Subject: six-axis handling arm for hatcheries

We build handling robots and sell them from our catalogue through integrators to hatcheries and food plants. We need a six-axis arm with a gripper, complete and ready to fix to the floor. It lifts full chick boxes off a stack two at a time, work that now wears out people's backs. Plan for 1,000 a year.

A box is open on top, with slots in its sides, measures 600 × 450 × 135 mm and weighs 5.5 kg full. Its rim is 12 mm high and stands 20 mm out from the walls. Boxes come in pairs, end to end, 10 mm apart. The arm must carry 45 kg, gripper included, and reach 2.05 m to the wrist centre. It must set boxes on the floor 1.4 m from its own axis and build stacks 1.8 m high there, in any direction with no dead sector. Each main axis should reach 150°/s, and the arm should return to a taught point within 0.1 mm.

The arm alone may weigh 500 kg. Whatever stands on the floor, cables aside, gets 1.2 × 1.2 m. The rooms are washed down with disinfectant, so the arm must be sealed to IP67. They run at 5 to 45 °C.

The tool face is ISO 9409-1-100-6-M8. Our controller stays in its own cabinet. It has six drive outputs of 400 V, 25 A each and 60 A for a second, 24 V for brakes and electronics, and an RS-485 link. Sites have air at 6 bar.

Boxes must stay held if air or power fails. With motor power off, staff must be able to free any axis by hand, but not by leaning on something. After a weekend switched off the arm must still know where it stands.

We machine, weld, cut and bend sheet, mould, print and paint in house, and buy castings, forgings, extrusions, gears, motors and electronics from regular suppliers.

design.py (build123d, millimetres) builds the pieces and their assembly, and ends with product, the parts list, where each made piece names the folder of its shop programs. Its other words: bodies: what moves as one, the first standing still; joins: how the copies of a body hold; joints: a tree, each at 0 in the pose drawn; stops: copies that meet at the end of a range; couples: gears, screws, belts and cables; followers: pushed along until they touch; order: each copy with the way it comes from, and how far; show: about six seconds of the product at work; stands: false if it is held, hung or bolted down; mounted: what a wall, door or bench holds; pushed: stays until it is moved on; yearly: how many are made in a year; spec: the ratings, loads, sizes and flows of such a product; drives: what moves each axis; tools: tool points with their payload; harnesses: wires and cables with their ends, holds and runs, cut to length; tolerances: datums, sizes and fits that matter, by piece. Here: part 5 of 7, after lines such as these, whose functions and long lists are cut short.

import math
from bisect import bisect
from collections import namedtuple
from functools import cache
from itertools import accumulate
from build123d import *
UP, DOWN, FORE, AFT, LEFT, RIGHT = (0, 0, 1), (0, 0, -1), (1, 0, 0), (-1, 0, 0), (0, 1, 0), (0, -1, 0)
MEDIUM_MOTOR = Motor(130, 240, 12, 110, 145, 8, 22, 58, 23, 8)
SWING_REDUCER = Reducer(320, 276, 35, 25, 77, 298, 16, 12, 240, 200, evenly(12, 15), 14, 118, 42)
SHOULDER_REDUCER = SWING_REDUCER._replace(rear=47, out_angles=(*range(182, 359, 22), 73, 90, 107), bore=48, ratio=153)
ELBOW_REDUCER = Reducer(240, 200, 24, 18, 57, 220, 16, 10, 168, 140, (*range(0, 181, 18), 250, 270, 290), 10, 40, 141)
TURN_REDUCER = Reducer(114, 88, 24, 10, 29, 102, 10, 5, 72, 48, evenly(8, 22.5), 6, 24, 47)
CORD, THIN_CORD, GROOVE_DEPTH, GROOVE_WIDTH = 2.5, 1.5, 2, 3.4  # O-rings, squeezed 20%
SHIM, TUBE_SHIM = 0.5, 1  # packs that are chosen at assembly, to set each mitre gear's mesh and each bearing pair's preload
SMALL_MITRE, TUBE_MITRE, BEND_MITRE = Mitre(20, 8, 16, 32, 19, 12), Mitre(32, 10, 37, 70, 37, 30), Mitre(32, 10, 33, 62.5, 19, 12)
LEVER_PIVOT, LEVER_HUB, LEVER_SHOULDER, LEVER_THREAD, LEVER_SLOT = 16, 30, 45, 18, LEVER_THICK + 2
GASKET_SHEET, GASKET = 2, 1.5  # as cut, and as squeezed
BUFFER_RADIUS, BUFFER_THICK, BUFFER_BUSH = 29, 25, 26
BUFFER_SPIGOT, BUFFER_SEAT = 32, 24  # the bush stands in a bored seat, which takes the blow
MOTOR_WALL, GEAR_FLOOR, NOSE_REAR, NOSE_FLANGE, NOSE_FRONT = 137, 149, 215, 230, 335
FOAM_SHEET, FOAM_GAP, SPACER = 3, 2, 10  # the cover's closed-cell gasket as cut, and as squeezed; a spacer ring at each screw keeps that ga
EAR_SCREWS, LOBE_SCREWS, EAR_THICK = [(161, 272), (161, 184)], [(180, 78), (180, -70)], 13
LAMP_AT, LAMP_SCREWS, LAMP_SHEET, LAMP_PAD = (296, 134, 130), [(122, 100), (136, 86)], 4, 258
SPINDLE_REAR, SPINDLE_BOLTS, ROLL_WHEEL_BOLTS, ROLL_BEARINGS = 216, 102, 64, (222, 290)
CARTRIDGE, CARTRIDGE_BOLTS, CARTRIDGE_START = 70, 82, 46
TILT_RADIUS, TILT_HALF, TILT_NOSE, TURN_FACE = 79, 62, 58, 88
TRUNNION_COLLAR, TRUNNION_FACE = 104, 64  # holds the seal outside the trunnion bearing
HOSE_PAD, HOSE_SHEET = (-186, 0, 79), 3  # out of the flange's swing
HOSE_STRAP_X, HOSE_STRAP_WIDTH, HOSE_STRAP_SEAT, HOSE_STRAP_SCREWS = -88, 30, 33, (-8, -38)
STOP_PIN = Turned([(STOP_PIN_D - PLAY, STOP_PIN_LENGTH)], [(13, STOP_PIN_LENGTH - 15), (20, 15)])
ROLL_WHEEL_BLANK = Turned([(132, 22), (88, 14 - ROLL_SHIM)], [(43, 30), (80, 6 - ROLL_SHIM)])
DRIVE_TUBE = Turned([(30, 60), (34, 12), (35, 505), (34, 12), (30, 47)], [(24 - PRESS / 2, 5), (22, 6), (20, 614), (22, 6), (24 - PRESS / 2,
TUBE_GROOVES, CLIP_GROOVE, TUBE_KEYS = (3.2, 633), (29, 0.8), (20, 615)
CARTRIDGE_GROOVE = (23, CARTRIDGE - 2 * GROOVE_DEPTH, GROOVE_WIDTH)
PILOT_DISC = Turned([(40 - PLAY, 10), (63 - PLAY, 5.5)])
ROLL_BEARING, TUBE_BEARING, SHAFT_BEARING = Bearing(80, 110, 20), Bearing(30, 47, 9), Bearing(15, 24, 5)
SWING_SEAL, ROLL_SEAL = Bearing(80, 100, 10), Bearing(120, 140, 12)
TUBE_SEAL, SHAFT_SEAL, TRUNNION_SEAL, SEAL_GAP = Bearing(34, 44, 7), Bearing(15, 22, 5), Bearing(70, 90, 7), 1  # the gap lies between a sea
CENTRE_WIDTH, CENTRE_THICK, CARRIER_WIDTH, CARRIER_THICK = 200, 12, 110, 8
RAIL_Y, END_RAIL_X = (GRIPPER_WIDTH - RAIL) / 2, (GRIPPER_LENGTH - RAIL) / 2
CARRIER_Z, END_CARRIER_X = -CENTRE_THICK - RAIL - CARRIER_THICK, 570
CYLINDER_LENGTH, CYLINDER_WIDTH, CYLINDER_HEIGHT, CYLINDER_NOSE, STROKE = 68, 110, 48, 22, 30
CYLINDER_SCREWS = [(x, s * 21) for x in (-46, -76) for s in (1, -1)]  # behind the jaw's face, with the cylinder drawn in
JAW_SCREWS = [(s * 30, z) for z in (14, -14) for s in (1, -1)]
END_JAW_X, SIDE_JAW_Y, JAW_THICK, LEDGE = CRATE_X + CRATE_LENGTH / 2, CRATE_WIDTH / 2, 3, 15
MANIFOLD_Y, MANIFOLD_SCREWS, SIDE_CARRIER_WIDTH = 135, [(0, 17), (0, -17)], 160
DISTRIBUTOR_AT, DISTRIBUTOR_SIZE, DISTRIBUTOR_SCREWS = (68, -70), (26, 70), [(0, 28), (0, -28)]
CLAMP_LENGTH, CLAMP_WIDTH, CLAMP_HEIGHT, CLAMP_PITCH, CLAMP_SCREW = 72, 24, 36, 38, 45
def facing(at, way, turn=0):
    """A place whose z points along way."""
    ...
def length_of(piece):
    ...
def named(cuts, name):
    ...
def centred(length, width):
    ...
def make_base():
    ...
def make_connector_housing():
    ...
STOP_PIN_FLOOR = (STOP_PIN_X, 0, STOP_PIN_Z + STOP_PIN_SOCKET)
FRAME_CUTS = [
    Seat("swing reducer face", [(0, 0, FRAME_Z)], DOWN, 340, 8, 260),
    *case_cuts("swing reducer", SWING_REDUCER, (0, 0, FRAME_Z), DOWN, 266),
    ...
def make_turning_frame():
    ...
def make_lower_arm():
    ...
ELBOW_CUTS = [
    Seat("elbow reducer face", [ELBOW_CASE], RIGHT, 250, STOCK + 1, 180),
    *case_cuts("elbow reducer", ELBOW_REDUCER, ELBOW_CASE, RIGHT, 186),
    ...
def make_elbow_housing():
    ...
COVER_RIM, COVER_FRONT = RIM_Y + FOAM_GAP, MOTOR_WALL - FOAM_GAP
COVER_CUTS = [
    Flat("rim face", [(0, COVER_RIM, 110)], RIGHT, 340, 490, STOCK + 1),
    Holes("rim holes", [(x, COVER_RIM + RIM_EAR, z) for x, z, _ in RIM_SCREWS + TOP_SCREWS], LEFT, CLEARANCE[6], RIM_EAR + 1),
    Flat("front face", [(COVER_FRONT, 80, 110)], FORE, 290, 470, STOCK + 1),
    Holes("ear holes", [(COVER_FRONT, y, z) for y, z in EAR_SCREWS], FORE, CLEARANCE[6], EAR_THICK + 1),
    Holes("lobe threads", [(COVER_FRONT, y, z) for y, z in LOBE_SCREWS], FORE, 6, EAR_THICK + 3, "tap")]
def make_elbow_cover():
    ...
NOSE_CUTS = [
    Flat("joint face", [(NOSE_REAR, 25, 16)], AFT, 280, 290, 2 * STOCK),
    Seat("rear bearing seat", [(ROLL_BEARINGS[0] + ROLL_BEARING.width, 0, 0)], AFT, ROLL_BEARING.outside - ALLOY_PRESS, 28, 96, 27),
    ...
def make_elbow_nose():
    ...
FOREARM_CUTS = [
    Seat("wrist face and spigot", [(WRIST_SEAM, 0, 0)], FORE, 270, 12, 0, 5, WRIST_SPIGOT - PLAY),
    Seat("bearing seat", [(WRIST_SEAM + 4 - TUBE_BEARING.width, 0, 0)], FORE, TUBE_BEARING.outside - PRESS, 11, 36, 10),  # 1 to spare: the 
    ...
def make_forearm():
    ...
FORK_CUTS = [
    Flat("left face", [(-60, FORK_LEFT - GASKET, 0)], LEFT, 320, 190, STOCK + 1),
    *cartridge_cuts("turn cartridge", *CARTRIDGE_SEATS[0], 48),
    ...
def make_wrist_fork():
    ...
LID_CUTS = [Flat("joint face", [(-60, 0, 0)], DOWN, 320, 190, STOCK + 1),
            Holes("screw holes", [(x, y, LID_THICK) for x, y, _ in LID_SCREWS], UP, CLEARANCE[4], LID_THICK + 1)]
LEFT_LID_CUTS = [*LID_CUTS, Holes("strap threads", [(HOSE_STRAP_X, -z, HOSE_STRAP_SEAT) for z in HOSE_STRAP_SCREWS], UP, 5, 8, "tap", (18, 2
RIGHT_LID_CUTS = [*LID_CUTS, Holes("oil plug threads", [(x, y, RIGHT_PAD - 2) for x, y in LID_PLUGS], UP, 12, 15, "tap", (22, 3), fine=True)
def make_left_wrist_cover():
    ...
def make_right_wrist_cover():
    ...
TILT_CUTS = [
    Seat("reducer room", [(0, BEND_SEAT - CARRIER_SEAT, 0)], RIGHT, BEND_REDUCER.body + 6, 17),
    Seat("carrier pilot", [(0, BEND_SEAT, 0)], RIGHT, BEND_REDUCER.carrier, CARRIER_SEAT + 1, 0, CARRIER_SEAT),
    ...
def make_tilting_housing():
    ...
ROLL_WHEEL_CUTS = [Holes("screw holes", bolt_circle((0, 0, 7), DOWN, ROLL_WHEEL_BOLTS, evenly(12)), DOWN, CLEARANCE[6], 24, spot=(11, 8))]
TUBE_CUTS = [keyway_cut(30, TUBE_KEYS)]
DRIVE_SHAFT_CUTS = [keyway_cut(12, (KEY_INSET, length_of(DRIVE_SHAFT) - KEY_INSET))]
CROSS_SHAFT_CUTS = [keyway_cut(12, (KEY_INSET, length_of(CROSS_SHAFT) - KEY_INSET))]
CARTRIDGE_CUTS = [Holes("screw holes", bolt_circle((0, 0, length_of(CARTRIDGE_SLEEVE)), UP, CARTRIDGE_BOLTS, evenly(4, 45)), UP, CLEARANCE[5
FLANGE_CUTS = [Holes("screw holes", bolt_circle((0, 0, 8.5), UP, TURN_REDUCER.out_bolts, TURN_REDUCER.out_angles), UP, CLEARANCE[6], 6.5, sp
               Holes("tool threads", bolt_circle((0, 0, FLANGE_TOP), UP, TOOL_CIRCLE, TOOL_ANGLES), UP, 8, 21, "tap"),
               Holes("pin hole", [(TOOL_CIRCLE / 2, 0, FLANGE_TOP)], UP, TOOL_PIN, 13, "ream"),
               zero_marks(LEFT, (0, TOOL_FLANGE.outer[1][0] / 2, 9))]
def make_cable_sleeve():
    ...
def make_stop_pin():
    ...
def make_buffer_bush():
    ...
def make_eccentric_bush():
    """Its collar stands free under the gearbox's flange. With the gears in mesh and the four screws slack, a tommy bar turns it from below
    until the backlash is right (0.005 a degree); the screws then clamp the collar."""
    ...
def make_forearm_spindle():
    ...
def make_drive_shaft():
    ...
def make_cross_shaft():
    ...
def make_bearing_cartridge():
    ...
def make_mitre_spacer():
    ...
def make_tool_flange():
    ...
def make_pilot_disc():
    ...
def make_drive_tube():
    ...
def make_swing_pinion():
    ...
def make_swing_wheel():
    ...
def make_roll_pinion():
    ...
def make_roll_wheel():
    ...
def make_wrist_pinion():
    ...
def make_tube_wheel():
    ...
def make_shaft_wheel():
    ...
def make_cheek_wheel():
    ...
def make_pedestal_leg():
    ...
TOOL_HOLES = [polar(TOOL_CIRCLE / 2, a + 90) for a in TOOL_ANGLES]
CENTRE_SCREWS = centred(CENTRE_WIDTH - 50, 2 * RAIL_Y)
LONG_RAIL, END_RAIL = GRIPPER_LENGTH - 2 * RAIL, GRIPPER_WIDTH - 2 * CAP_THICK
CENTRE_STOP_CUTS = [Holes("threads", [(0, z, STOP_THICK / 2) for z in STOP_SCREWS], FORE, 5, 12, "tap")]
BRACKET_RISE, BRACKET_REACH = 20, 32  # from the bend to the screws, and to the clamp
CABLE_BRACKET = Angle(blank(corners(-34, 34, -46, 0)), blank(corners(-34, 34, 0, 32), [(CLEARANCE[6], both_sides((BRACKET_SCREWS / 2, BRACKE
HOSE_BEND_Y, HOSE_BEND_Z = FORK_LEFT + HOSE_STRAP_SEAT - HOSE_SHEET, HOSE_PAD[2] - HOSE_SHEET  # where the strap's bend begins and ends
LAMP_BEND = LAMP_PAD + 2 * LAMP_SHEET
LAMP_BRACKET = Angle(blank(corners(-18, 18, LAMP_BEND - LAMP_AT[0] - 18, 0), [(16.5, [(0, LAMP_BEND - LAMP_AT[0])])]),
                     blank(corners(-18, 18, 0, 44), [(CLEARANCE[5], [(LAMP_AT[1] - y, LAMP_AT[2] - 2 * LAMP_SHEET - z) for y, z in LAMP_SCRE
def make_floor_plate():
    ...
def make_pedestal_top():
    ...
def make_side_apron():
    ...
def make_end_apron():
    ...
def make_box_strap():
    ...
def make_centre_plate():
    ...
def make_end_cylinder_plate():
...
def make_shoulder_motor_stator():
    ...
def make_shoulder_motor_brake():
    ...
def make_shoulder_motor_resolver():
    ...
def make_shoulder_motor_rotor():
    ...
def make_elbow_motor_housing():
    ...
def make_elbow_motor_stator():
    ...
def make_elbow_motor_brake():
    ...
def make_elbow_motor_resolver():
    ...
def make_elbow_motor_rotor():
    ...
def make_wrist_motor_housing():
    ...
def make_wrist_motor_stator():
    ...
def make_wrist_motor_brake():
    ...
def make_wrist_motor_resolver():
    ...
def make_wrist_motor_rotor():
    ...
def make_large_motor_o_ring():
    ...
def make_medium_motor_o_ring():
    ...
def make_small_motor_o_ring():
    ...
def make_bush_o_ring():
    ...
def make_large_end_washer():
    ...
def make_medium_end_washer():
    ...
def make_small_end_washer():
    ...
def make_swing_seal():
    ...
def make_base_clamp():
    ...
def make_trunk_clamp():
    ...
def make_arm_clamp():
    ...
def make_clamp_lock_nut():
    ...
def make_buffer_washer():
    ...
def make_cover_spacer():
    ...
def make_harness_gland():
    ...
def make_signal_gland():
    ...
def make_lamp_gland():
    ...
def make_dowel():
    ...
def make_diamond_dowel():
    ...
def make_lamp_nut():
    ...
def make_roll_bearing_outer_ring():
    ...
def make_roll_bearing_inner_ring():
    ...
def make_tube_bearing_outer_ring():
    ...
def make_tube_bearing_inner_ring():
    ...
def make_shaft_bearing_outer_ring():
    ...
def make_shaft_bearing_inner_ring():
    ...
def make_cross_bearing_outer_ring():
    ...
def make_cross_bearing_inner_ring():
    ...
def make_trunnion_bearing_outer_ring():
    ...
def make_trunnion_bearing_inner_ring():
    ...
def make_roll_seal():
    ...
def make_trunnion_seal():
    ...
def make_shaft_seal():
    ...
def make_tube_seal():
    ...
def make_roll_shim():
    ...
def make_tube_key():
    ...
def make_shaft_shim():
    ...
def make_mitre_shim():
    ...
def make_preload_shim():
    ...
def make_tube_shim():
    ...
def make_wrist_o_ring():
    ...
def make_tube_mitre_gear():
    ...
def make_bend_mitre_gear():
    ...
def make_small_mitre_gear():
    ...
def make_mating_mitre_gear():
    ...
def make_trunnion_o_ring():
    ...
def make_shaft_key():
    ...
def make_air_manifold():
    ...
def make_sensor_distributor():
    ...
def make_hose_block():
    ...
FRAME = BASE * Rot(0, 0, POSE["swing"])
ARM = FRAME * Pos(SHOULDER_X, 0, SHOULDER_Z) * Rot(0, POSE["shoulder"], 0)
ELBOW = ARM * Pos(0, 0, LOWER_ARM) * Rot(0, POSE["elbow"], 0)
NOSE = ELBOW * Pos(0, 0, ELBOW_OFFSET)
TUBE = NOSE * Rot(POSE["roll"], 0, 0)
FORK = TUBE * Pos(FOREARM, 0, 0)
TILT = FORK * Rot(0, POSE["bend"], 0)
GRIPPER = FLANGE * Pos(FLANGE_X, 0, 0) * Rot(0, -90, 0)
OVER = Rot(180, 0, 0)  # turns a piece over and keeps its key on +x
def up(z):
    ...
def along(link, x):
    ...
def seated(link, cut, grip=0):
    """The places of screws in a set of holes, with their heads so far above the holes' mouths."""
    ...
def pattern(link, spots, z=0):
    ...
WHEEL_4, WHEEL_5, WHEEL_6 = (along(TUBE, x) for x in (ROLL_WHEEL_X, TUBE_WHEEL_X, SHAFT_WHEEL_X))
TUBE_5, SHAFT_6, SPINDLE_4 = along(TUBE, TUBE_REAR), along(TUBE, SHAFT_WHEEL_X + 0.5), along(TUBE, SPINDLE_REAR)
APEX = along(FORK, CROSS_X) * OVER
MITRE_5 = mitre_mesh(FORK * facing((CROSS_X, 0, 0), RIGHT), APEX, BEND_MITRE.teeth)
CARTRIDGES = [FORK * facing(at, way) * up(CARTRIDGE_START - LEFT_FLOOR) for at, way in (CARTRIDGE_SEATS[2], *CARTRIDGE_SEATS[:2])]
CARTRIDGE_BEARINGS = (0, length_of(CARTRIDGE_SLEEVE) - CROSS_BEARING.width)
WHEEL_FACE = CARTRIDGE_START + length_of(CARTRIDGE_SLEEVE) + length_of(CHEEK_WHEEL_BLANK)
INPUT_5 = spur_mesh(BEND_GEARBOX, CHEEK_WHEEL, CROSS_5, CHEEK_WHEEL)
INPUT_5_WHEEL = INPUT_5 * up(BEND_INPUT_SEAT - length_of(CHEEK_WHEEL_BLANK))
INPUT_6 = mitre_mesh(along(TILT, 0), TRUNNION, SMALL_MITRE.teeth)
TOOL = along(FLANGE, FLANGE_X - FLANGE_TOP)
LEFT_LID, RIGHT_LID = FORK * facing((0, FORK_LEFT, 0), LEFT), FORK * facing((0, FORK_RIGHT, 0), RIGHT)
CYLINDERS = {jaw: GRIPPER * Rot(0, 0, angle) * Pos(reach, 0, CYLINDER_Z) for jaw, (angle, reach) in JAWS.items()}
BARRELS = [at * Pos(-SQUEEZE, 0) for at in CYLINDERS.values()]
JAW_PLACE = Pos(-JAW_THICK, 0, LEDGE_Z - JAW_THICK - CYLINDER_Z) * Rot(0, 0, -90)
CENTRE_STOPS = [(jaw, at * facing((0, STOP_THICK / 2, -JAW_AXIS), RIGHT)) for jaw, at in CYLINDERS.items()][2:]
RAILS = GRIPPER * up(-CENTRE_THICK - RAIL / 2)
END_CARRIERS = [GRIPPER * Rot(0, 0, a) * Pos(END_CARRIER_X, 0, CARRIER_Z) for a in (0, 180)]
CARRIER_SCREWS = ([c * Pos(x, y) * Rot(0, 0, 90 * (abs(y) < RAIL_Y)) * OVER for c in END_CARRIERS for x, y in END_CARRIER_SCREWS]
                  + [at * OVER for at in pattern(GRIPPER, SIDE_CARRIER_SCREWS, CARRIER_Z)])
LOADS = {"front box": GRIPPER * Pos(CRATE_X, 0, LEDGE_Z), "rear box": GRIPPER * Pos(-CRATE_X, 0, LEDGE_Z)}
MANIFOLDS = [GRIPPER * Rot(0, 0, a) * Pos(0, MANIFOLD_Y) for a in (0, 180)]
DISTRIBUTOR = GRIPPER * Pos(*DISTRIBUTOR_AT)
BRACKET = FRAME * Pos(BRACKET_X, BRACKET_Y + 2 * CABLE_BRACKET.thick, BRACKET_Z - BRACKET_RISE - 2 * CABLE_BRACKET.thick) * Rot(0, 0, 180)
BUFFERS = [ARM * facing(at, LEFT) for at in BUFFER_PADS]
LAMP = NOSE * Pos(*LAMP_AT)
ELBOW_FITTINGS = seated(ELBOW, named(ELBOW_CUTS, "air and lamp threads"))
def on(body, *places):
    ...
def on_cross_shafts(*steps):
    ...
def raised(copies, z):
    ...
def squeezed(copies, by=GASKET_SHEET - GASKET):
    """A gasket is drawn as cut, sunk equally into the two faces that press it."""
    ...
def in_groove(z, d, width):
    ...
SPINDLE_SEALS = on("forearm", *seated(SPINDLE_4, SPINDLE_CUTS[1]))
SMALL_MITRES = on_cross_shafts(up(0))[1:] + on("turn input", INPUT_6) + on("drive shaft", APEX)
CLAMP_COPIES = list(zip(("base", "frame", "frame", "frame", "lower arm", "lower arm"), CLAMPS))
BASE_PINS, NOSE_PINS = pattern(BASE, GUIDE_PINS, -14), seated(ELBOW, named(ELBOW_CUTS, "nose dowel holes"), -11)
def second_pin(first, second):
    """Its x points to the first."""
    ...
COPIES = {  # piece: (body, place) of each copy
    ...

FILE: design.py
    "Stop pin": on("frame", FRAME * facing(STOP_PIN_FLOOR, DOWN)),
    "Stop pin screw": on("frame", FRAME * facing(STOP_PIN_FLOOR, DOWN) * up(STOP_PIN.bore[0][1])),
    "Oil plug": (on("frame", *seated(FRAME, named(FRAME_CUTS, "oil plug threads"))) + on("elbow housing", *seated(NOSE, named(NOSE_CUTS, "oil plug threads")))
                 + on("forearm", *seated(RIGHT_LID, RIGHT_LID_CUTS[-1])) + on("elbow housing", *seated(ELBOW, named(ELBOW_CUTS, "oil plug threads")))
                 + on("tilting housing", *seated(TILT, named(TILT_CUTS, "oil plug thread")))),
    "Cable bracket": on("frame", BRACKET),
    "Bracket screw, thread lock": on("frame", *seated(FRAME, named(FRAME_CUTS, "bracket threads"), CABLE_BRACKET.thick)),
    "Base clamp": CLAMP_COPIES[:1],
    "Trunk clamp": CLAMP_COPIES[1:2],
    "Arm clamp": CLAMP_COPIES[2:],
    "Base clamp bolt": raised(CLAMP_COPIES[:1], CLAMP_HEIGHT),
    "Clamp screw": raised(CLAMP_COPIES[1:], CLAMP_HEIGHT),
    "Clamp lock nut": on("frame", BRACKET * Pos(0, -BRACKET_REACH, CABLE_BRACKET.thick)),
    "Lower arm": on("lower arm", ARM),
    "Buffer": on("lower arm", *BUFFERS),
    "Buffer bush": raised(on("lower arm", *BUFFERS), -BUFFER_SEAT),
    "Buffer washer": raised(on("lower arm", *BUFFERS), BUFFER_THICK),
    "Buffer screw": raised(on("lower arm", *BUFFERS), BUFFER_THICK + 2),
    "Elbow housing": on("elbow housing", ELBOW),
    "Elbow cover": on("elbow housing", ELBOW),
    "Cover gasket": squeezed(on("elbow housing", ELBOW * facing((0, COVER_RIM, 0), RIGHT)), FOAM_SHEET - FOAM_GAP),
    "Front gasket": squeezed(on("elbow housing", along(ELBOW, COVER_FRONT)), FOAM_SHEET - FOAM_GAP),
    "Cover spacer": on("elbow housing", *seated(ELBOW, named(ELBOW_CUTS, "rim threads")), *(at for cut in COVER_CUTS[-2:] for at in seated(ELBOW, cut))),
    "Cover rim screw, thread lock": on("elbow housing", *seated(ELBOW, named(COVER_CUTS, "rim holes"))),
    "Cover ear screw, thread lock": on("elbow housing", *seated(ELBOW, named(ELBOW_CUTS, "ear threads"), MOTOR_WALL - COVER_FRONT + EAR_THICK)),
    "Cover lobe screw, thread lock": on("elbow housing", *seated(ELBOW, named(ELBOW_CUTS, "lobe holes"))),
    "Harness gland": on("elbow housing", seated(ELBOW, named(ELBOW_CUTS, "gland threads"))[0]),
    "Signal gland": on("elbow housing", seated(ELBOW, named(ELBOW_CUTS, "gland threads"))[1]),
    "Lamp gland": on("elbow housing", ELBOW_FITTINGS[2]),
    "Sensor bulkhead": on("elbow housing", ELBOW_FITTINGS[3]),
    "Elbow nose": on("elbow housing", NOSE),
    "Nose screw": on("elbow housing", *seated(NOSE, named(NOSE_CUTS, "screw holes"))),
    "Dowel": on("elbow housing", NOSE_PINS[0]) + on("gripper", *seated(TOOL, FLANGE_CUTS[2], -FLANGE_CUTS[2].depth)),
    "Diamond dowel": on("elbow housing", second_pin(*NOSE_PINS)),
    "Lamp bracket": on("elbow housing", NOSE * Pos(LAMP_BEND, *LAMP_AT[1:]) * Rot(0, 0, -90) * OVER),
    "Lamp bracket screw, thread lock": on("elbow housing", *seated(NOSE, named(NOSE_CUTS, "lamp threads"), LAMP_BRACKET.thick)),
    "Lamp body": on("elbow housing", LAMP),
    "Lamp lens": on("elbow housing", LAMP),
    "Lamp nut": on("elbow housing", LAMP * up(-LAMP_BRACKET.thick) * OVER),
    "Roll bearing outer ring": on("elbow housing", *(along(NOSE, x) for x in ROLL_BEARINGS)),
    "Roll bearing inner ring": on("forearm", *(along(TUBE, x) for x in ROLL_BEARINGS)),
    "Tube bearing outer ring": on("forearm", SPINDLE_4, APEX * up(TUBE_MITRE.back + TUBE_SHIM + TUBE_BEARING.width) * OVER),
    "Tube bearing inner ring": on("drive tube", SPINDLE_4, APEX * up(TUBE_MITRE.back + TUBE_SHIM + TUBE_BEARING.width) * OVER),
    "Shaft bearing outer ring": on("drive tube", TUBE_5, TUBE_5 * up(length_of(DRIVE_TUBE) - SHAFT_BEARING.width)),
    "Shaft bearing inner ring": on("drive shaft", TUBE_5, TUBE_5 * up(length_of(DRIVE_TUBE) - SHAFT_BEARING.width)),
    "Cross bearing outer ring": on("forearm", *(at * up(z) for at in CARTRIDGES for z in CARTRIDGE_BEARINGS)),
    "Cross bearing inner ring": on_cross_shafts(*(up(CARTRIDGE_START + z) for z in CARTRIDGE_BEARINGS)),
    "Trunnion bearing outer ring": on("tilting housing", *seated(TILT, named(TILT_CUTS, "trunnion bearing seat"))),
    "Trunnion bearing inner ring": on("forearm", *seated(FORK, named(TILT_CUTS, "trunnion bearing seat"))),
    "Roll seal": on("elbow housing", along(NOSE, NOSE_FRONT - ROLL_SEAL.width)),
    "Tube seal": on("forearm", SPINDLE_4 * up(TUBE_BEARING.width + SEAL_GAP), seated(TUBE, named(FOREARM_CUTS, "seal bore"), TUBE_SEAL.width)[0] * OVER),
    "Shaft seal": raised(on("drive tube", TUBE_5, TUBE_5 * up(length_of(DRIVE_TUBE)) * OVER), SHAFT_BEARING.width + SEAL_GAP),
    "Trunnion seal": on("tilting housing", TILT * facing((0, TRUNNION_FACE - TRUNNION_SEAL.width, 0), LEFT)),
    "Forearm spindle": on("forearm", SPINDLE_4),
    "Spindle screw": raised(SPINDLE_SEALS, 1),
    "Roll shim": on("forearm", WHEEL_4 * up(length_of(ROLL_WHEEL_BLANK))),
    "Roll wheel": on("forearm", WHEEL_4),
    "Roll wheel screw, thread lock": on("forearm", *seated(WHEEL_4, ROLL_WHEEL_CUTS[0])),
    "Forearm": on("forearm", TUBE),
    "Drive tube": on("drive tube", TUBE_5),
    "Tube wheel": on("drive tube", WHEEL_5),
    "Tube key": on("drive tube", *seated(TUBE_5, TUBE_CUTS[0])),
    "Retaining ring": on("drive tube", WHEEL_5 * OVER, TUBE_5 * up(TUBE_GROOVES[1])),
    "Drive shaft": on("drive shaft", SHAFT_6),
    "Shaft shim": on("drive shaft", TUBE_5 * up(length_of(DRIVE_TUBE))),
    "Shaft wheel": on("drive shaft", WHEEL_6),
    "Tube mitre gear": on("drive tube", APEX),
    "Bend mitre gear": on("bend cross shaft", MITRE_5),
    "Small mitre gear": SMALL_MITRES[:2],
    "Mating mitre gear": SMALL_MITRES[2:],
    "Mitre shim": on("bend cross shaft", MITRE_5 * up(BEND_MITRE.back)) + raised(SMALL_MITRES, SMALL_MITRE.back),
    "Preload shim": on_cross_shafts(up(CARTRIDGE_START + CARTRIDGE_BEARINGS[1] - SHIM)),
    "Tube shim": on("drive tube", APEX * up(TUBE_MITRE.back), APEX * up(TUBE_MITRE.web - TUBE_SHIM)),
    "Wrist O ring": on("forearm", *seated(FORK, named(FORK_CUTS, "pilot"), GROOVE_DEPTH / 2)),
    "Wrist fork": on("forearm", FORK),
    "Fork screw": on("forearm", *seated(FORK, named(FORK_CUTS, "screw holes"))),
    "Bearing cartridge": on("forearm", *CARTRIDGES),
    "Trunnion O ring": on("forearm", *(at * in_groove(*CARTRIDGE_GROOVE) for at in CARTRIDGES)),
    "Cartridge screw, thread lock": on("forearm", *(screw for at in CARTRIDGES for screw in seated(at, CARTRIDGE_CUTS[0]))),
    "Cross shaft": on_cross_shafts(up(SMALL_MITRE.web + 1)),
    "Shaft key": (on_cross_shafts(*seated(up(SMALL_MITRE.web + 1), CROSS_SHAFT_CUTS[0])) + on("drive shaft", *seated(SHAFT_6, DRIVE_SHAFT_CUTS[0]))
                  + on("turn input", *seated(INPUT_6 * up(TURN_FACE), input_keyway(TURN_INPUT_SEAT))) + on("bend input", *seated(INPUT_5, input_keyway(BEND_INPUT_SEAT)))),
    "Mitre spacer": on_cross_shafts(up(SMALL_MITRE.back + SHIM))[1:],
    "Cheek wheel": on_cross_shafts(up(WHEEL_FACE) * OVER) + on("bend input", INPUT_5_WHEEL),
    "Wrist gasket": squeezed(raised(on("forearm", LEFT_LID, RIGHT_LID), -GASKET)),
    "Left wrist cover": on("forearm", LEFT_LID),
    "Right wrist cover": on("forearm", RIGHT_LID),
    "Wrist cover screw, thread lock": on("forearm", *seated(LEFT_LID, LID_CUTS[-1]), *seated(RIGHT_LID, LID_CUTS[-1])),
    "Tilting housing": on("tilting housing", TILT),
    "Tool flange": on("gripper", TOOL),
    "Flange screw, thread lock": on("gripper", *seated(TOOL, FLANGE_CUTS[0])),
    "Pilot disc": on("gripper", GRIPPER * up(-PILOT_DISC.outer[0][1])),
    "Centre plate": on("gripper", GRIPPER * up(-CENTRE_THICK)),
    "Tool screw": on("gripper", *(at * OVER for at in pattern(GRIPPER, TOOL_HOLES, -CENTRE_THICK))),
    "Long rail": on("gripper", *(RAILS * facing((0, s * RAIL_Y, 0), FORE) for s in (1, -1))),
    "End rail": on("gripper", *(RAILS * facing((s * END_RAIL_X, 0, 0), LEFT) for s in (1, -1))),
    "Rail cap": on("gripper", *(RAILS * facing((x, y, 0), LEFT if y > 0 else RIGHT) for x, y in centred(2 * END_RAIL_X, END_RAIL))),
    "End cylinder plate": on("gripper", *END_CARRIERS),
    "Side cylinder plate": on("gripper", GRIPPER * up(CARRIER_Z)),
    "Slot nut": on("gripper", *(at * up(-CARRIER_THICK) for at in CARRIER_SCREWS), *pattern(GRIPPER, CENTRE_SCREWS, -CENTRE_THICK)),
    "Rail screw": on("gripper", *CARRIER_SCREWS),

    "Centre plate screw": on("gripper", *pattern(GRIPPER, CENTRE_SCREWS)),
    "Cylinder body": on("gripper", *BARRELS),
    "Cylinder rod": list(CYLINDERS.items()),
    "Cylinder screw": on("gripper", *(screw for at in BARRELS for screw in pattern(at, CYLINDER_SCREWS, CYLINDER_HEIGHT / 2 + CARRIER_THICK))),
    "End jaw": [(jaw, at * JAW_PLACE) for jaw, at in CYLINDERS.items()][:2],
    "Side jaw": [(jaw, at * JAW_PLACE) for jaw, at in CYLINDERS.items()][2:],
    "Jaw screw, thread lock": [(jaw, screw) for jaw, at in CYLINDERS.items() for screw in pattern(along(at, JAW_THICK), JAW_SCREWS)],
    "Centre stop": CENTRE_STOPS,
    "Centre stop screw, thread lock": [(jaw, screw) for jaw, at in CENTRE_STOPS for screw in seated(at, CENTRE_STOP_CUTS[0], JAW_THICK)],
    "Air manifold": on("gripper", *MANIFOLDS),
    "Manifold screw": on("gripper", *(screw for at in MANIFOLDS for screw in pattern(at, MANIFOLD_SCREWS, BLOCK_HEIGHT))),
    "Sensor distributor": on("gripper", DISTRIBUTOR),
    "Distributor screw": on("gripper", *pattern(DISTRIBUTOR, DISTRIBUTOR_SCREWS, BLOCK_HEIGHT)),
    "Hose strap": on("forearm", FORK * Pos(HOSE_STRAP_X, HOSE_BEND_Y, HOSE_PAD[2] + HOSE_SHEET) * Rot(0, 180, 0)),
    "Hose strap screw, thread lock": on("forearm", *seated(LEFT_LID, LEFT_LID_CUTS[-1], HOSE_SHEET)),
    "Hose block": on("forearm", FORK * Pos(*HOSE_PAD) * up(HOSE_SHEET)),
    "Hose block screw": on("forearm", FORK * Pos(*HOSE_PAD) * up(HOSE_SHEET + BLOCK_HEIGHT)),
    "Chick box": list(LOADS.items()),
}


def places(piece):
    return [place for _, place in COPIES[piece]]


if __name__ == "__main__":
    assembly = Compound(children=[
        *[at * make_floor_plate() for at in places("Floor plate")],  # Floor plate
        *[at * make_pedestal_leg() for at in places("Pedestal leg")],  # Pedestal leg
        *[at * make_side_apron() for at in places("Side apron")],  # Side apron
        *[at * make_end_apron() for at in places("End apron")],  # End apron
        *[at * make_pedestal_top() for at in places("Pedestal top")],  # Pedestal top
        *[at * make_box_strap() for at in places("Box strap")],  # Box strap
        *[at * make_junction_box() for at in places("Junction box")],  # Junction box
        *[at * make_valve_box() for at in places("Valve box")],  # Valve box
        *[at * make_valve_box_lid() for at in places("Valve box lid")],  # Valve box lid
        *[at * make_jaw_valve() for at in places("Jaw valve")],  # Jaw valve
        *[at * cap_screw(4, 25) for at in places("Valve screw")],  # Valve screw
        *[at * make_box_gland() for at in places("Box gland")],  # Box gland
        *[at * cap_screw(6, 10) for at in places("Box screw")],  # Box screw
        *[at * make_base() for at in places("Base")],  # Base
        *[at * make_guide_pin() for at in places("Guide pin")],  # Guide pin
        *[at * make_diamond_guide_pin() for at in places("Diamond guide pin")],  # Diamond guide pin
        *[at * make_foot_washer() for at in places("Foot washer")],  # Foot washer
        *[at * cap_screw(16, 50) for at in places("Foot screw")],  # Foot screw
        *[at * make_stop_lever() for at in places("Stop lever")],  # Stop lever
        *[at * make_lever_screw() for at in places("Lever screw")],  # Lever screw
        *[at * make_cable_sleeve() for at in places("Cable sleeve")],  # Cable sleeve
        *[at * make_sleeve_o_ring() for at in places("Sleeve O ring")],  # Sleeve O ring
        *[at * make_base_o_ring() for at in places("Base O ring")],  # Base O ring
        *[at * make_earth_stud() for at in places("Earth stud")],  # Earth stud
        *[at * cap_screw(6, 16) for at in places("Sleeve screw")],  # Sleeve screw
        *[at * make_drain_valve() for at in places("Drain valve")],  # Drain valve
        *[at * make_test_plug() for at in places("Test plug")],  # Test plug
        *[at * make_bottom_gasket() for at in places("Bottom gasket")],  # Bottom gasket
        *[at * make_bottom_plate() for at in places("Bottom plate")],  # Bottom plate
        *[at * cap_screw(5, 12) for at in places("Bottom plate screw, thread lock")],  # Bottom plate screw, thread lock
        *[at * make_connector_gasket() for at in places("Connector gasket")],  # Connector gasket
        *[at * make_connector_housing() for at in places("Connector housing")],  # Connector housing
        *[at * cap_screw(6, 20) for at in places("Connector housing screw, thread lock")],  # Connector housing screw, thread lock
        *[at * make_power_socket() for at in places("Power socket")],  # Power socket
        *[at * make_signal_socket() for at in places("Signal socket")],  # Signal socket
        *[at * make_power_socket_o_ring() for at in places("Power socket O ring")],  # Power socket O ring
        *[at * make_signal_socket_o_ring() for at in places("Signal socket O ring")],  # Signal socket O ring
        *[at * cap_screw(4, 12) for at in places("Power socket screw")],  # Power socket screw
        *[at * cap_screw(3, 10) for at in places("Signal socket screw")],  # Signal socket screw
        *[at * make_measuring_board() for at in places("Measuring board")],  # Measuring board
        *[at * make_brake_release_board() for at in places("Brake release board")],  # Brake release board
        *[at * make_backup_battery() for at in places("Backup battery")],  # Backup battery
        *[at * cap_screw(3, 8) for at in places("Board screw")],  # Board screw
        *[at * make_button_plunger() for at in places("Button plunger")],  # Button plunger
        *[at * make_button_guard() for at in places("Button guard")],  # Button guard
        *[at * cap_screw(4, 20) for at in places("Guard screw")],  # Guard screw
        *[at * make_release_sign() for at in places("Release sign")],  # Release sign
        *[at * make_air_bulkhead() for at in places("Air bulkhead")],  # Air bulkhead
        *[at * make_turning_frame() for at in places("Turning frame")],  # Turning frame
        *[at * make_swing_reducer_case() for at in places("Swing reducer case")],  # Swing reducer case
        *[at * make_swing_reducer_carrier() for at in places("Swing reducer carrier")],  # Swing reducer carrier
        *[at * make_swing_reducer_centre_gear() for at in places("Swing reducer centre gear")],  # Swing reducer centre gear
        *[at * make_shoulder_reducer_case() for at in places("Shoulder reducer case")],  # Shoulder reducer case
        *[at * make_shoulder_reducer_carrier() for at in places("Shoulder reducer carrier")],  # Shoulder reducer carrier
        *[at * make_shoulder_reducer_input_gear() for at in places("Shoulder reducer input gear")],  # Shoulder reducer input gear
        *[at * make_elbow_reducer_case() for at in places("Elbow reducer case")],  # Elbow reducer case
        *[at * make_elbow_reducer_carrier() for at in places("Elbow reducer carrier")],  # Elbow reducer carrier
        *[at * make_elbow_reducer_input_gear() for at in places("Elbow reducer input gear")],  # Elbow reducer input gear
        *[at * make_bend_reducer_case() for at in places("Bend reducer case")],  # Bend reducer case
        *[at * make_bend_reducer_carrier() for at in places("Bend reducer carrier")],  # Bend reducer carrier
        *[at * make_bend_reducer_input_shaft() for at in places("Bend reducer input shaft")],  # Bend reducer input shaft
        *[at * make_turn_reducer_case() for at in places("Turn reducer case")],  # Turn reducer case
        *[at * make_turn_reducer_carrier() for at in places("Turn reducer carrier")],  # Turn reducer carrier
        *[at * make_turn_reducer_input_shaft() for at in places("Turn reducer input shaft")],  # Turn reducer input shaft
        *[at * make_large_reducer_o_ring() for at in places("Large reducer O ring")],  # Large reducer O ring
        *[at * make_elbow_reducer_o_ring() for at in places("Elbow reducer O ring")],  # Elbow reducer O ring
        *[at * make_bend_reducer_o_ring() for at in places("Bend reducer O ring")],  # Bend reducer O ring
        *[at * make_turn_reducer_o_ring() for at in places("Turn reducer O ring")],  # Turn reducer O ring
        *[at * cap_screw(12, 45) for at in places("Large case screw")],  # Large case screw
        *[at * cap_screw(14, 45) for at in places("Swing carrier screw")],  # Swing carrier screw
        *[at * cap_screw(14, 60) for at in places("Shoulder carrier screw")],  # Shoulder carrier screw
        *[at * cap_screw(10, 35) for at in places("Elbow case screw")],  # Elbow case screw
        *[at * cap_screw(10, 35) for at in places("Elbow carrier screw")],  # Elbow carrier screw
        *[at * cap_screw(6, 22) for at in places("Bend case screw, thread lock")],  # Bend case screw, thread lock
        *[at * make_sealing_washer() for at in places("Sealing washer")],  # Sealing washer
        *[at * cap_screw(8, 60) for at in places("Bend carrier screw")],  # Bend carrier screw
        *[at * cap_screw(5, 20) for at in places("Turn case screw")],  # Turn case screw
        *[at * cap_screw(8, 50) for at in places("Input gear screw, thread lock")],  # Input gear screw, thread lock
        *[at * make_swing_motor_housing() for at in places("Swing motor housing")],  # Swing motor housing
        *[at * make_swing_motor_stator() for at in places("Swing motor stator")],  # Swing motor stator
        *[at * make_swing_motor_brake() for at in places("Swing motor brake")],  # Swing motor brake
        *[at * make_swing_motor_resolver() for at in places("Swing motor resolver")],  # Swing motor resolver
        *[at * make_swing_motor_rotor() for at in places("Swing motor rotor")],  # Swing motor rotor
        *[at * make_shoulder_motor_housing() for at in places("Shoulder motor housing")],  # Shoulder motor housing
        *[at * make_shoulder_motor_stator() for at in places("Shoulder motor stator")],  # Shoulder motor stator
        *[at * make_shoulder_motor_brake() for at in places("Shoulder motor brake")],  # Shoulder motor brake
        *[at * make_shoulder_motor_resolver() for at in places("Shoulder motor resolver")],  # Shoulder motor resolver
        *[at * make_shoulder_motor_rotor() for at in places("Shoulder motor rotor")],  # Shoulder motor rotor
        *[at * make_elbow_motor_housing() for at in places("Elbow motor housing")],  # Elbow motor housing
        *[at * make_elbow_motor_stator() for at in places("Elbow motor stator")],  # Elbow motor stator
        *[at * make_elbow_motor_brake() for at in places("Elbow motor brake")],  # Elbow motor brake
        *[at * make_elbow_motor_resolver() for at in places("Elbow motor resolver")],  # Elbow motor resolver
        *[at * make_elbow_motor_rotor() for at in places("Elbow motor rotor")],  # Elbow motor rotor
        *[at * make_wrist_motor_housing() for at in places("Wrist motor housing")],  # Wrist motor housing
        *[at * make_wrist_motor_stator() for at in places("Wrist motor stator")],  # Wrist motor stator
        *[at * make_wrist_motor_brake() for at in places("Wrist motor brake")],  # Wrist motor brake
        *[at * make_wrist_motor_resolver() for at in places("Wrist motor resolver")],  # Wrist motor resolver
        *[at * make_wrist_motor_rotor() for at in places("Wrist motor rotor")],  # Wrist motor rotor
        *[at * make_large_motor_o_ring() for at in places("Large motor O ring")],  # Large motor O ring
        *[at * make_medium_motor_o_ring() for at in places("Medium motor O ring")],  # Medium motor O ring
        *[at * make_small_motor_o_ring() for at in places("Small motor O ring")],  # Small motor O ring
        *[at * cap_screw(10, 35) for at in places("Large motor screw, thread lock")],  # Large motor screw, thread lock
        *[at * cap_screw(8, 25) for at in places("Medium motor screw")],  # Medium motor screw
        *[at * cap_screw(5, 16) for at in places("Small motor screw, thread lock")],  # Small motor screw, thread lock
        *[at * cap_screw(5, 16) for at in places("Roll motor screw, thread lock")],  # Roll motor screw, thread lock
        *[at * make_roll_gearbox_case() for at in places("Roll gearbox case")],  # Roll gearbox case
        *[at * make_roll_gearbox_input() for at in places("Roll gearbox input")],  # Roll gearbox input
        *[at * make_roll_gearbox_output() for at in places("Roll gearbox output")],  # Roll gearbox output
        *[at * make_eccentric_bush() for at in places("Eccentric bush")],  # Eccentric bush
        *[at * make_bush_o_ring() for at in places("Bush O ring")],  # Bush O ring
        *[at * cap_screw(8, 35) for at in places("Gearbox screw, thread lock")],  # Gearbox screw, thread lock
        *[at * make_swing_wheel() for at in places("Swing wheel")],  # Swing wheel
        *[at * cap_screw(6, 20) for at in places("Swing wheel screw, thread lock")],  # Swing wheel screw, thread lock
        *[at * make_swing_pinion() for at in places("Swing pinion")],  # Swing pinion
        *[at * make_roll_pinion() for at in places("Roll pinion")],  # Roll pinion
        *[at * make_wrist_pinion() for at in places("Wrist pinion")],  # Wrist pinion
        *[at * make_large_end_washer() for at in places("Large end washer")],  # Large end washer
        *[at * cap_screw(8, 20) for at in places("Large end screw, thread lock")],  # Large end screw, thread lock
        *[at * make_medium_end_washer() for at in places("Medium end washer")],  # Medium end washer
        *[at * cap_screw(6, 16) for at in places("Medium end screw, thread lock")],  # Medium end screw, thread lock
        *[at * make_small_end_washer() for at in places("Small end washer")],  # Small end washer
        *[at * cap_screw(4, 10) for at in places("Small end screw, thread lock")],  # Small end screw, thread lock
        *[at * make_swing_seal() for at in places("Swing seal")],  # Swing seal
        *[at * make_cable_seal() for at in places("Cable seal")],  # Cable seal
        *[at * make_stop_pin() for at in places("Stop pin")],  # Stop pin
        *[at * cap_screw(12, 100) for at in places("Stop pin screw")],  # Stop pin screw
        *[at * make_oil_plug() for at in places("Oil plug")],  # Oil plug
        *[at * make_cable_bracket() for at in places("Cable bracket")],  # Cable bracket
        *[at * cap_screw(6, 16) for at in places("Bracket screw, thread lock")],  # Bracket screw, thread lock
        *[at * make_base_clamp() for at in places("Base clamp")],  # Base clamp
        *[at * make_trunk_clamp() for at in places("Trunk clamp")],  # Trunk clamp
        *[at * make_arm_clamp() for at in places("Arm clamp")],  # Arm clamp
        *[at * make_base_clamp_bolt() for at in places("Base clamp bolt")],  # Base clamp bolt
        *[at * cap_screw(6, CLAMP_SCREW) for at in places("Clamp screw")],  # Clamp screw
        *[at * make_clamp_lock_nut() for at in places("Clamp lock nut")],  # Clamp lock nut
        *[at * make_lower_arm() for at in places("Lower arm")],  # Lower arm
        *[at * make_buffer() for at in places("Buffer")],  # Buffer
        *[at * make_buffer_bush() for at in places("Buffer bush")],  # Buffer bush
        *[at * make_buffer_washer() for at in places("Buffer washer")],  # Buffer washer
        *[at * cap_screw(10, 65) for at in places("Buffer screw")],  # Buffer screw
        *[at * make_elbow_housing() for at in places("Elbow housing")],  # Elbow housing
        *[at * make_elbow_cover() for at in places("Elbow cover")],  # Elbow cover
        *[at * make_cover_gasket() for at in places("Cover gasket")],  # Cover gasket
        *[at * make_front_gasket() for at in places("Front gasket")],  # Front gasket
        *[at * make_cover_spacer() for at in places("Cover spacer")],  # Cover spacer
        *[at * cap_screw(6, 25) for at in places("Cover rim screw, thread lock")],  # Cover rim screw, thread lock
        *[at * cap_screw(6, 25) for at in places("Cover ear screw, thread lock")],  # Cover ear screw, thread lock
        *[at * cap_screw(6, 30) for at in places("Cover lobe screw, thread lock")],  # Cover lobe screw, thread lock
        *[at * make_harness_gland() for at in places("Harness gland")],  # Harness gland
        *[at * make_signal_gland() for at in places("Signal gland")],  # Signal gland
        *[at * make_lamp_gland() for at in places("Lamp gland")],  # Lamp gland
        *[at * make_sensor_bulkhead() for at in places("Sensor bulkhead")],  # Sensor bulkhead
        *[at * make_elbow_nose() for at in places("Elbow nose")],  # Elbow nose
        *[at * cap_screw(8, 30) for at in places("Nose screw")],  # Nose screw
        *[at * make_dowel() for at in places("Dowel")],  # Dowel
        *[at * make_diamond_dowel() for at in places("Diamond dowel")],  # Diamond dowel
        *[at * make_lamp_bracket() for at in places("Lamp bracket")],  # Lamp bracket
        *[at * cap_screw(5, 12) for at in places("Lamp bracket screw, thread lock")],  # Lamp bracket screw, thread lock
        *[at * make_lamp_body() for at in places("Lamp body")],  # Lamp body
        *[at * make_lamp_lens() for at in places("Lamp lens")],  # Lamp lens
        *[at * make_lamp_nut() for at in places("Lamp nut")],  # Lamp nut
        *[at * make_roll_bearing_outer_ring() for at in places("Roll bearing outer ring")],  # Roll bearing outer ring
        *[at * make_roll_bearing_inner_ring() for at in places("Roll bearing inner ring")],  # Roll bearing inner ring
        *[at * make_tube_bearing_outer_ring() for at in places("Tube bearing outer ring")],  # Tube bearing outer ring
        *[at * make_tube_bearing_inner_ring() for at in places("Tube bearing inner ring")],  # Tube bearing inner ring
        *[at * make_shaft_bearing_outer_ring() for at in places("Shaft bearing outer ring")],  # Shaft bearing outer ring
        *[at * make_shaft_bearing_inner_ring() for at in places("Shaft bearing inner ring")],  # Shaft bearing inner ring
        *[at * make_cross_bearing_outer_ring() for at in places("Cross bearing outer ring")],  # Cross bearing outer ring
        *[at * make_cross_bearing_inner_ring() for at in places("Cross bearing inner ring")],  # Cross bearing inner ring
        *[at * make_trunnion_bearing_outer_ring() for at in places("Trunnion bearing outer ring")],  # Trunnion bearing outer ring
        *[at * make_trunnion_bearing_inner_ring() for at in places("Trunnion bearing inner ring")],  # Trunnion bearing inner ring
        *[at * make_roll_seal() for at in places("Roll seal")],  # Roll seal
        *[at * make_tube_seal() for at in places("Tube seal")],  # Tube seal
        *[at * make_shaft_seal() for at in places("Shaft seal")],  # Shaft seal
        *[at * make_trunnion_seal() for at in places("Trunnion seal")],  # Trunnion seal
        *[at * make_forearm_spindle() for at in places("Forearm spindle")],  # Forearm spindle
        *[at * cap_screw(8, 30) for at in places("Spindle screw")],  # Spindle screw
        *[at * make_roll_shim() for at in places("Roll shim")],  # Roll shim
        *[at * make_roll_wheel() for at in places("Roll wheel")],  # Roll wheel
        *[at * cap_screw(6, 35) for at in places("Roll wheel screw, thread lock")],  # Roll wheel screw, thread lock
        *[at * make_forearm() for at in places("Forearm")],  # Forearm
        *[at * make_drive_tube() for at in places("Drive tube")],  # Drive tube
        *[at * make_tube_wheel() for at in places("Tube wheel")],  # Tube wheel
        *[at * make_tube_key() for at in places("Tube key")],  # Tube key
        *[at * make_retaining_ring() for at in places("Retaining ring")],  # Retaining ring
        *[at * make_drive_shaft() for at in places("Drive shaft")],  # Drive shaft
        *[at * make_shaft_shim() for at in places("Shaft shim")],  # Shaft shim
        *[at * make_shaft_wheel() for at in places("Shaft wheel")],  # Shaft wheel
        *[at * make_tube_mitre_gear() for at in places("Tube mitre gear")],  # Tube mitre gear
        *[at * make_bend_mitre_gear() for at in places("Bend mitre gear")],  # Bend mitre gear
        *[at * make_small_mitre_gear() for at in places("Small mitre gear")],  # Small mitre gear
        *[at * make_mating_mitre_gear() for at in places("Mating mitre gear")],  # Mating mitre gear
        *[at * make_mitre_shim() for at in places("Mitre shim")],  # Mitre shim
        *[at * make_preload_shim() for at in places("Preload shim")],  # Preload shim
        *[at * make_tube_shim() for at in places("Tube shim")],  # Tube shim
        *[at * make_wrist_o_ring() for at in places("Wrist O ring")],  # Wrist O ring
        *[at * make_wrist_fork() for at in places("Wrist fork")],  # Wrist fork
        *[at * cap_screw(8, 35) for at in places("Fork screw")],  # Fork screw
        *[at * make_bearing_cartridge() for at in places("Bearing cartridge")],  # Bearing cartridge
        *[at * make_trunnion_o_ring() for at in places("Trunnion O ring")],  # Trunnion O ring
        *[at * cap_screw(5, 16) for at in places("Cartridge screw, thread lock")],  # Cartridge screw, thread lock
        *[at * make_cross_shaft() for at in places("Cross shaft")],  # Cross shaft
        *[at * make_shaft_key() for at in places("Shaft key")],  # Shaft key
        *[at * make_mitre_spacer() for at in places("Mitre spacer")],  # Mitre spacer
        *[at * make_cheek_wheel() for at in places("Cheek wheel")],  # Cheek wheel
        *[at * make_wrist_gasket() for at in places("Wrist gasket")],  # Wrist gasket
        *[at * make_left_wrist_cover() for at in places("Left wrist cover")],  # Left wrist cover
        *[at * make_right_wrist_cover() for at in places("Right wrist cover")],  # Right wrist cover
        *[at * cap_screw(4, 20) for at in places("Wrist cover screw, thread lock")],  # Wrist cover screw, thread lock
        *[at * make_tilting_housing() for at in places("Tilting housing")],  # Tilting housing
        *[at * make_tool_flange() for at in places("Tool flange")],  # Tool flange
        *[at * cap_screw(6, 16) for at in places("Flange screw, thread lock")],  # Flange screw, thread lock
        *[at * make_pilot_disc() for at in places("Pilot disc")],  # Pilot disc
        *[at * make_centre_plate() for at in places("Centre plate")],  # Centre plate
        *[at * cap_screw(8, 25) for at in places("Tool screw")],  # Tool screw
        *[at * make_long_rail() for at in places("Long rail")],  # Long rail
        *[at * make_end_rail() for at in places("End rail")],  # End rail
        *[at * make_rail_cap() for at in places("Rail cap")],  # Rail cap
        *[at * make_end_cylinder_plate() for at in places("End cylinder plate")],  # End cylinder plate
        *[at * make_side_cylinder_plate() for at in places("Side cylinder plate")],  # Side cylinder plate
        *[at * make_slot_nut() for at in places("Slot nut")],  # Slot nut
        *[at * cap_screw(6, 16) for at in places("Rail screw")],  # Rail screw
        *[at * cap_screw(6, 20) for at in places("Centre plate screw")],  # Centre plate screw
        *[at * make_cylinder_body() for at in places("Cylinder body")],  # Cylinder body
        *[at * make_cylinder_rod() for at in places("Cylinder rod")],  # Cylinder rod
        *[at * cap_screw(6, 16) for at in places("Cylinder screw")],  # Cylinder screw
        *[at * make_end_jaw() for at in places("End jaw")],  # End jaw
        *[at * make_side_jaw() for at in places("Side jaw")],  # Side jaw
        *[at * cap_screw(6, 12) for at in places("Jaw screw, thread lock")],  # Jaw screw, thread lock
        *[at * make_centre_stop() for at in places("Centre stop")],  # Centre stop
        *[at * cap_screw(5, 12) for at in places("Centre stop screw, thread lock")],  # Centre stop screw, thread lock
        *[at * make_air_manifold() for at in places("Air manifold")],  # Air manifold
        *[at * cap_screw(5, 30) for at in places("Manifold screw")],  # Manifold screw
        *[at * make_sensor_distributor() for at in places("Sensor distributor")],  # Sensor distributor
        *[at * cap_screw(5, 30) for at in places("Distributor screw")],  # Distributor screw
        *[at * make_hose_strap() for at in places("Hose strap")],  # Hose strap
        *[at * cap_screw(5, 10) for at in places("Hose strap screw, thread lock")],  # Hose strap screw, thread lock
        *[at * make_hose_block() for at in places("Hose block")],  # Hose block
        *[at * cap_screw(6, 35) for at in places("Hose block screw")],  # Hose block screw
        *[at * make_chick_box() for at in places("Chick box")],  # Chick box
    ])


# ================================================================ the product
IRON, ALLOY, STAINLESS, RUBBER = "ductile iron", "aluminium A356", "stainless steel 304", "rubber NBR"
FOAM = "foam"  # closed-cell EPDM with an adhesive back
GEAR_STEEL, SHAFT_STEEL, WHITE = "case-hardening steel 16MnCr5", "alloy steel 42CrMo4", "#e8e7e1 paint"
SWING_MOTOR_NAME = "AC servo motor 130 mm, 400 V 2.8 kW, 13 N m at standstill with 9.3 A, 4500 rpm at most, with resolver and 24 V brake 16 N m, IP67"
SHOULDER_MOTOR_NAME = "AC servo motor 160 mm, 400 V 5 kW, 28 N m at standstill with 20 A, 4500 rpm at most, with resolver and 24 V brake 36 N m, IP67"
ELBOW_MOTOR_NAME = "AC servo motor 130 mm, 400 V 2.8 kW, 13 N m at standstill with 9.3 A, 4500 rpm at most, with resolver and 24 V brake 16 N m"
WRIST_MOTOR_NAME = "AC servo motor 80 mm, 400 V 0.9 kW, 2.8 N m at standstill with 2.2 A, 5000 rpm at most, with resolver and 24 V brake 4 N m"
SWING_REDUCER_NAME = "hollow two-stage cycloidal reducer 42:1 with main bearings, 1960 N m, 8 kN m tilting"
SHOULDER_REDUCER_NAME = "two-stage cycloidal reducer 153:1 with main bearings, 3720 N m, 7 kN m tilting"
ELBOW_REDUCER_NAME = "two-stage cycloidal reducer 141:1 with main bearings, 1400 N m, 3.4 kN m tilting"
BEND_REDUCER_NAME = "compact cycloidal reducer 69:1 with main bearings, 240 N m"
TURN_REDUCER_NAME = "compact cycloidal reducer 47:1 with main bearings, 120 N m"
GEARHEAD_NAME = "planetary gearbox 40:1 for an overhung pinion, 80 mm, 110 N m, 2 arcmin, tapered roller output bearings for 9 kN"
CYLINDER_NAME = "guided pneumatic cylinder, bore 32, stroke 30, 6 bar, with pilot check valve and two-point position sensor"
BOX_NAME = "junction box 300 x 300 x 150, polyester, IP66 and IP67"  # the front one is for the cell's sensors, which are left out
LAMP_NAME = "amber LED signal lamp 24 V 1 W, M16 stem"


def made(folder, material, finish):
    return {"folder": folder, "material": material, "finish": finish}


def bought(name, finish=None, grams=None, threads=None, **more):
    return {word: value for word, value in {"bought": name, "finish": finish, "grams": grams, "threads": threads, **more}.items() if value}


def stem(d, length):
    return thread(d, (0, 0, 0), UP, length, male=True, fine=True)


def shaft_thread(motor):
    return [thread(motor.tap, (0, 0, motor.reach), UP, 2.5 * motor.tap)]


PIECES = {  # thread lock goes on screws that turn, that sit on sheet or rubber, or whose thread opens into oil, which it also seals
    "Floor plate": made("floor_plate", STAINLESS, "stainless steel"),
    "Pedestal leg": made("pedestal_leg", STAINLESS, "stainless steel"),
    "Side apron": made("side_apron", STAINLESS, "stainless steel"),
    "End apron": made("end_apron", STAINLESS, "stainless steel"),
    "Pedestal top": made("pedestal_top", STAINLESS, "stainless steel"),
    "Box strap": made("box_strap", STAINLESS, "stainless steel"),
    "Junction box": bought(BOX_NAME, "#c9cacb plastic", 3200),
    "Valve box": bought(BOX_NAME, "#c9cacb plastic", 2300, [*(thread(4, at, UP, 12) for at in VALVE_POSTS), *(thread(12, *entry, ENTRY_THREAD, fine=True) for entry in BOX_ENTRIES)]),
    "Valve box lid": bought(BOX_NAME, "#c9cacb plastic", 900),
    "Jaw valve": bought("5/2 double solenoid valve 24 V 1 W, bistable, 500 l/min, with one exhaust for main and pilot air, push-in ports for 6 mm hose", "aluminium", 160),
    "Valve screw": bought("ISO4762 M4x25", "stainless steel"),
    "Box gland": bought("cable gland M12 x 1.5, IP68, for 3 to 6.5 mm", "black plastic", 8, [stem(12, ENTRY_THREAD)]),
    "Box screw": bought("ISO4762 M6x10", "stainless steel"),
    "Base": made("base", IRON, WHITE),
    "Guide pin": bought("ISO2338 12x30"),
    "Diamond guide pin": bought("diamond locating pin 12 x 30, hardened", "blackened steel", 22),
    "Foot washer": bought("ISO7089 M16"),
    "Foot screw": bought("ISO4762 M16x50"),
    "Stop lever": made("stop_lever", "structural steel S355", "zinc steel"),
    "Lever screw": bought("shoulder screw 16 x 45, M12, with locking patch", "blackened steel", 120, [thread(12, (0, 0, 0), UP, LEVER_THREAD, True)]),  # with sealant under its head
    "Cable sleeve": made("cable_sleeve", "steel C45", "blackened steel"),
    "Sleeve O ring": bought("ORING 75.5x2.5"),
    "Base O ring": bought("ORING 170x2.5"),
    "Earth stud": bought("earth stud M6 with toothed lock washer and nut", "brass", 9, [thread(6, (0, 0, 0), UP, 10, True)]),
    "Sleeve screw": bought("ISO4762 M6x16"),
    "Drain valve": bought("self-closing oil drain coupling M12 x 1.5 with bonded seal", "brass", 30, [stem(12, 10)]),
    "Test plug": bought("screw plug DIN 908 M16 x 1.5 with bonded seal", "blackened steel", 24, [stem(16, 10)]),
    "Bottom gasket": made("bottom_gasket", RUBBER, "black rubber"),
    "Bottom plate": made("bottom_plate", "mild steel S235", WHITE),
    "Bottom plate screw, thread lock": bought("ISO4762 M5x12"),
    "Connector gasket": made("connector_gasket", RUBBER, "black rubber"),
    "Connector housing": made("connector_housing", ALLOY, "#1c1c20 paint"),
    "Connector housing screw, thread lock": bought("ISO4762 M6x20"),
    "Power socket": bought("M40 flange socket, 30 crimp contacts: six of 30 A for 6 mm2, the rest 16 A; 600 V, IP67", "zinc steel", 220),
    "Signal socket": bought("M23 flange socket, 12 contacts, 8 A, IP67", "zinc steel", 60),
    "Power socket O ring": bought("ORING 50x1.5"),
    "Signal socket O ring": bought("ORING 30x1.5"),
    "Power socket screw": bought("ISO4762 M4x12"),
    "Signal socket screw": bought("ISO4762 M3x10"),
    "Measuring board": made("measuring_board", "FR4", "green plastic"),
    "Brake release board": made("brake_release_board", "FR4", "green plastic"),
    "Backup battery": bought("primary lithium battery pack 7.2 V 2.6 Ah, with protection fuse and leads", "black plastic", 50),
    "Board screw": bought("ISO4762 M3x8"),
    "Button plunger": bought("sealed push-in diaphragm plunger for a board switch, 10 mm hole, 2 mm stroke", "black rubber", 2, material="silicone"),
    "Button guard": made("button_guard", "aluminium 6061-T6", "#1c1c20 paint"),
    "Guard screw": bought("ISO4762 M4x20"),
    "Release sign": made("release_sign", STAINLESS, "#f2d41c paint"),
    "Air bulkhead": bought("push-in bulkhead union for 6 mm hose, M12 x 1.5, with sealing ring", "#b3261e plastic", 25, [stem(12, 22)]),
    "Turning frame": made("turning_frame", IRON, WHITE),
    "Swing reducer case": bought(SWING_REDUCER_NAME, WHITE, 14000),
    "Swing reducer carrier": bought(SWING_REDUCER_NAME, "steel", 22000, carrier_threads(SWING_REDUCER)),
    "Swing reducer centre gear": bought(SWING_REDUCER_NAME, "steel", 4000, [thread(6, at, UP, 13) for at in CENTRE_SPOTS]),
    "Shoulder reducer case": bought(SHOULDER_REDUCER_NAME, WHITE, 15000),
    "Shoulder reducer carrier": bought(SHOULDER_REDUCER_NAME, "steel", 28500, carrier_threads(SHOULDER_REDUCER)),
    "Shoulder reducer input gear": bought(SHOULDER_REDUCER_NAME, "steel", 950),
    "Elbow reducer case": bought(ELBOW_REDUCER_NAME, WHITE, 5500),
    "Elbow reducer carrier": bought(ELBOW_REDUCER_NAME, "steel", 8500, carrier_threads(ELBOW_REDUCER)),
    "Elbow reducer input gear": bought(ELBOW_REDUCER_NAME, "steel", 550),
    "Bend reducer case": bought(BEND_REDUCER_NAME, "steel", 1500),
    "Bend reducer carrier": bought(BEND_REDUCER_NAME, "steel", 2600),
    "Bend reducer input shaft": bought(BEND_REDUCER_NAME, "steel", 280, [thread(4, (0, 0, BEND_INPUT_SEAT - INPUT_STUB), DOWN, 10)]),
    "Turn reducer case": bought(TURN_REDUCER_NAME, WHITE, 1000),
    "Turn reducer carrier": bought(TURN_REDUCER_NAME, "steel", 1400, carrier_threads(TURN_REDUCER)),
    "Turn reducer input shaft": bought(TURN_REDUCER_NAME, "steel", 220, [thread(4, (0, 0, TURN_INPUT_SEAT - INPUT_STUB), DOWN, 10)]),
    "Large reducer O ring": bought("ORING 271.5x2.5"),
    "Elbow reducer O ring": bought("ORING 195.5x2.5"),
    "Bend reducer O ring": bought("ORING 107.5x2.5"),
    "Turn reducer O ring": bought("ORING 83.5x2.5"),
    "Large case screw": bought("ISO4762 M12x45", WHITE),
    "Swing carrier screw": bought("ISO4762 M14x45"),
    "Shoulder carrier screw": bought("ISO4762 M14x60", WHITE),
    "Elbow case screw": bought("ISO4762 M10x35", WHITE),
    "Elbow carrier screw": bought("ISO4762 M10x35", WHITE),
    "Bend case screw, thread lock": bought("ISO4762 M6x22"),
    "Sealing washer": bought("bonded sealing washer 8.7 x 13 x 1", "zinc steel", 0.5),
    "Bend carrier screw": bought("ISO4762 M8x60"),
    "Turn case screw": bought("ISO4762 M5x20", WHITE),
    "Input gear screw, thread lock": bought("ISO4762 M8x50"),
    "Swing motor housing": bought(SWING_MOTOR_NAME, WHITE, 3000),
    "Swing motor stator": bought(SWING_MOTOR_NAME, "copper", 4560),
    "Swing motor brake": bought(SWING_MOTOR_NAME, "blackened steel", 1440),
    "Swing motor resolver": bought(SWING_MOTOR_NAME, "brass", 360),
    "Swing motor rotor": bought(SWING_MOTOR_NAME, "steel", 2640, shaft_thread(MEDIUM_MOTOR)),
    "Shoulder motor housing": bought(SHOULDER_MOTOR_NAME, WHITE, 5500),
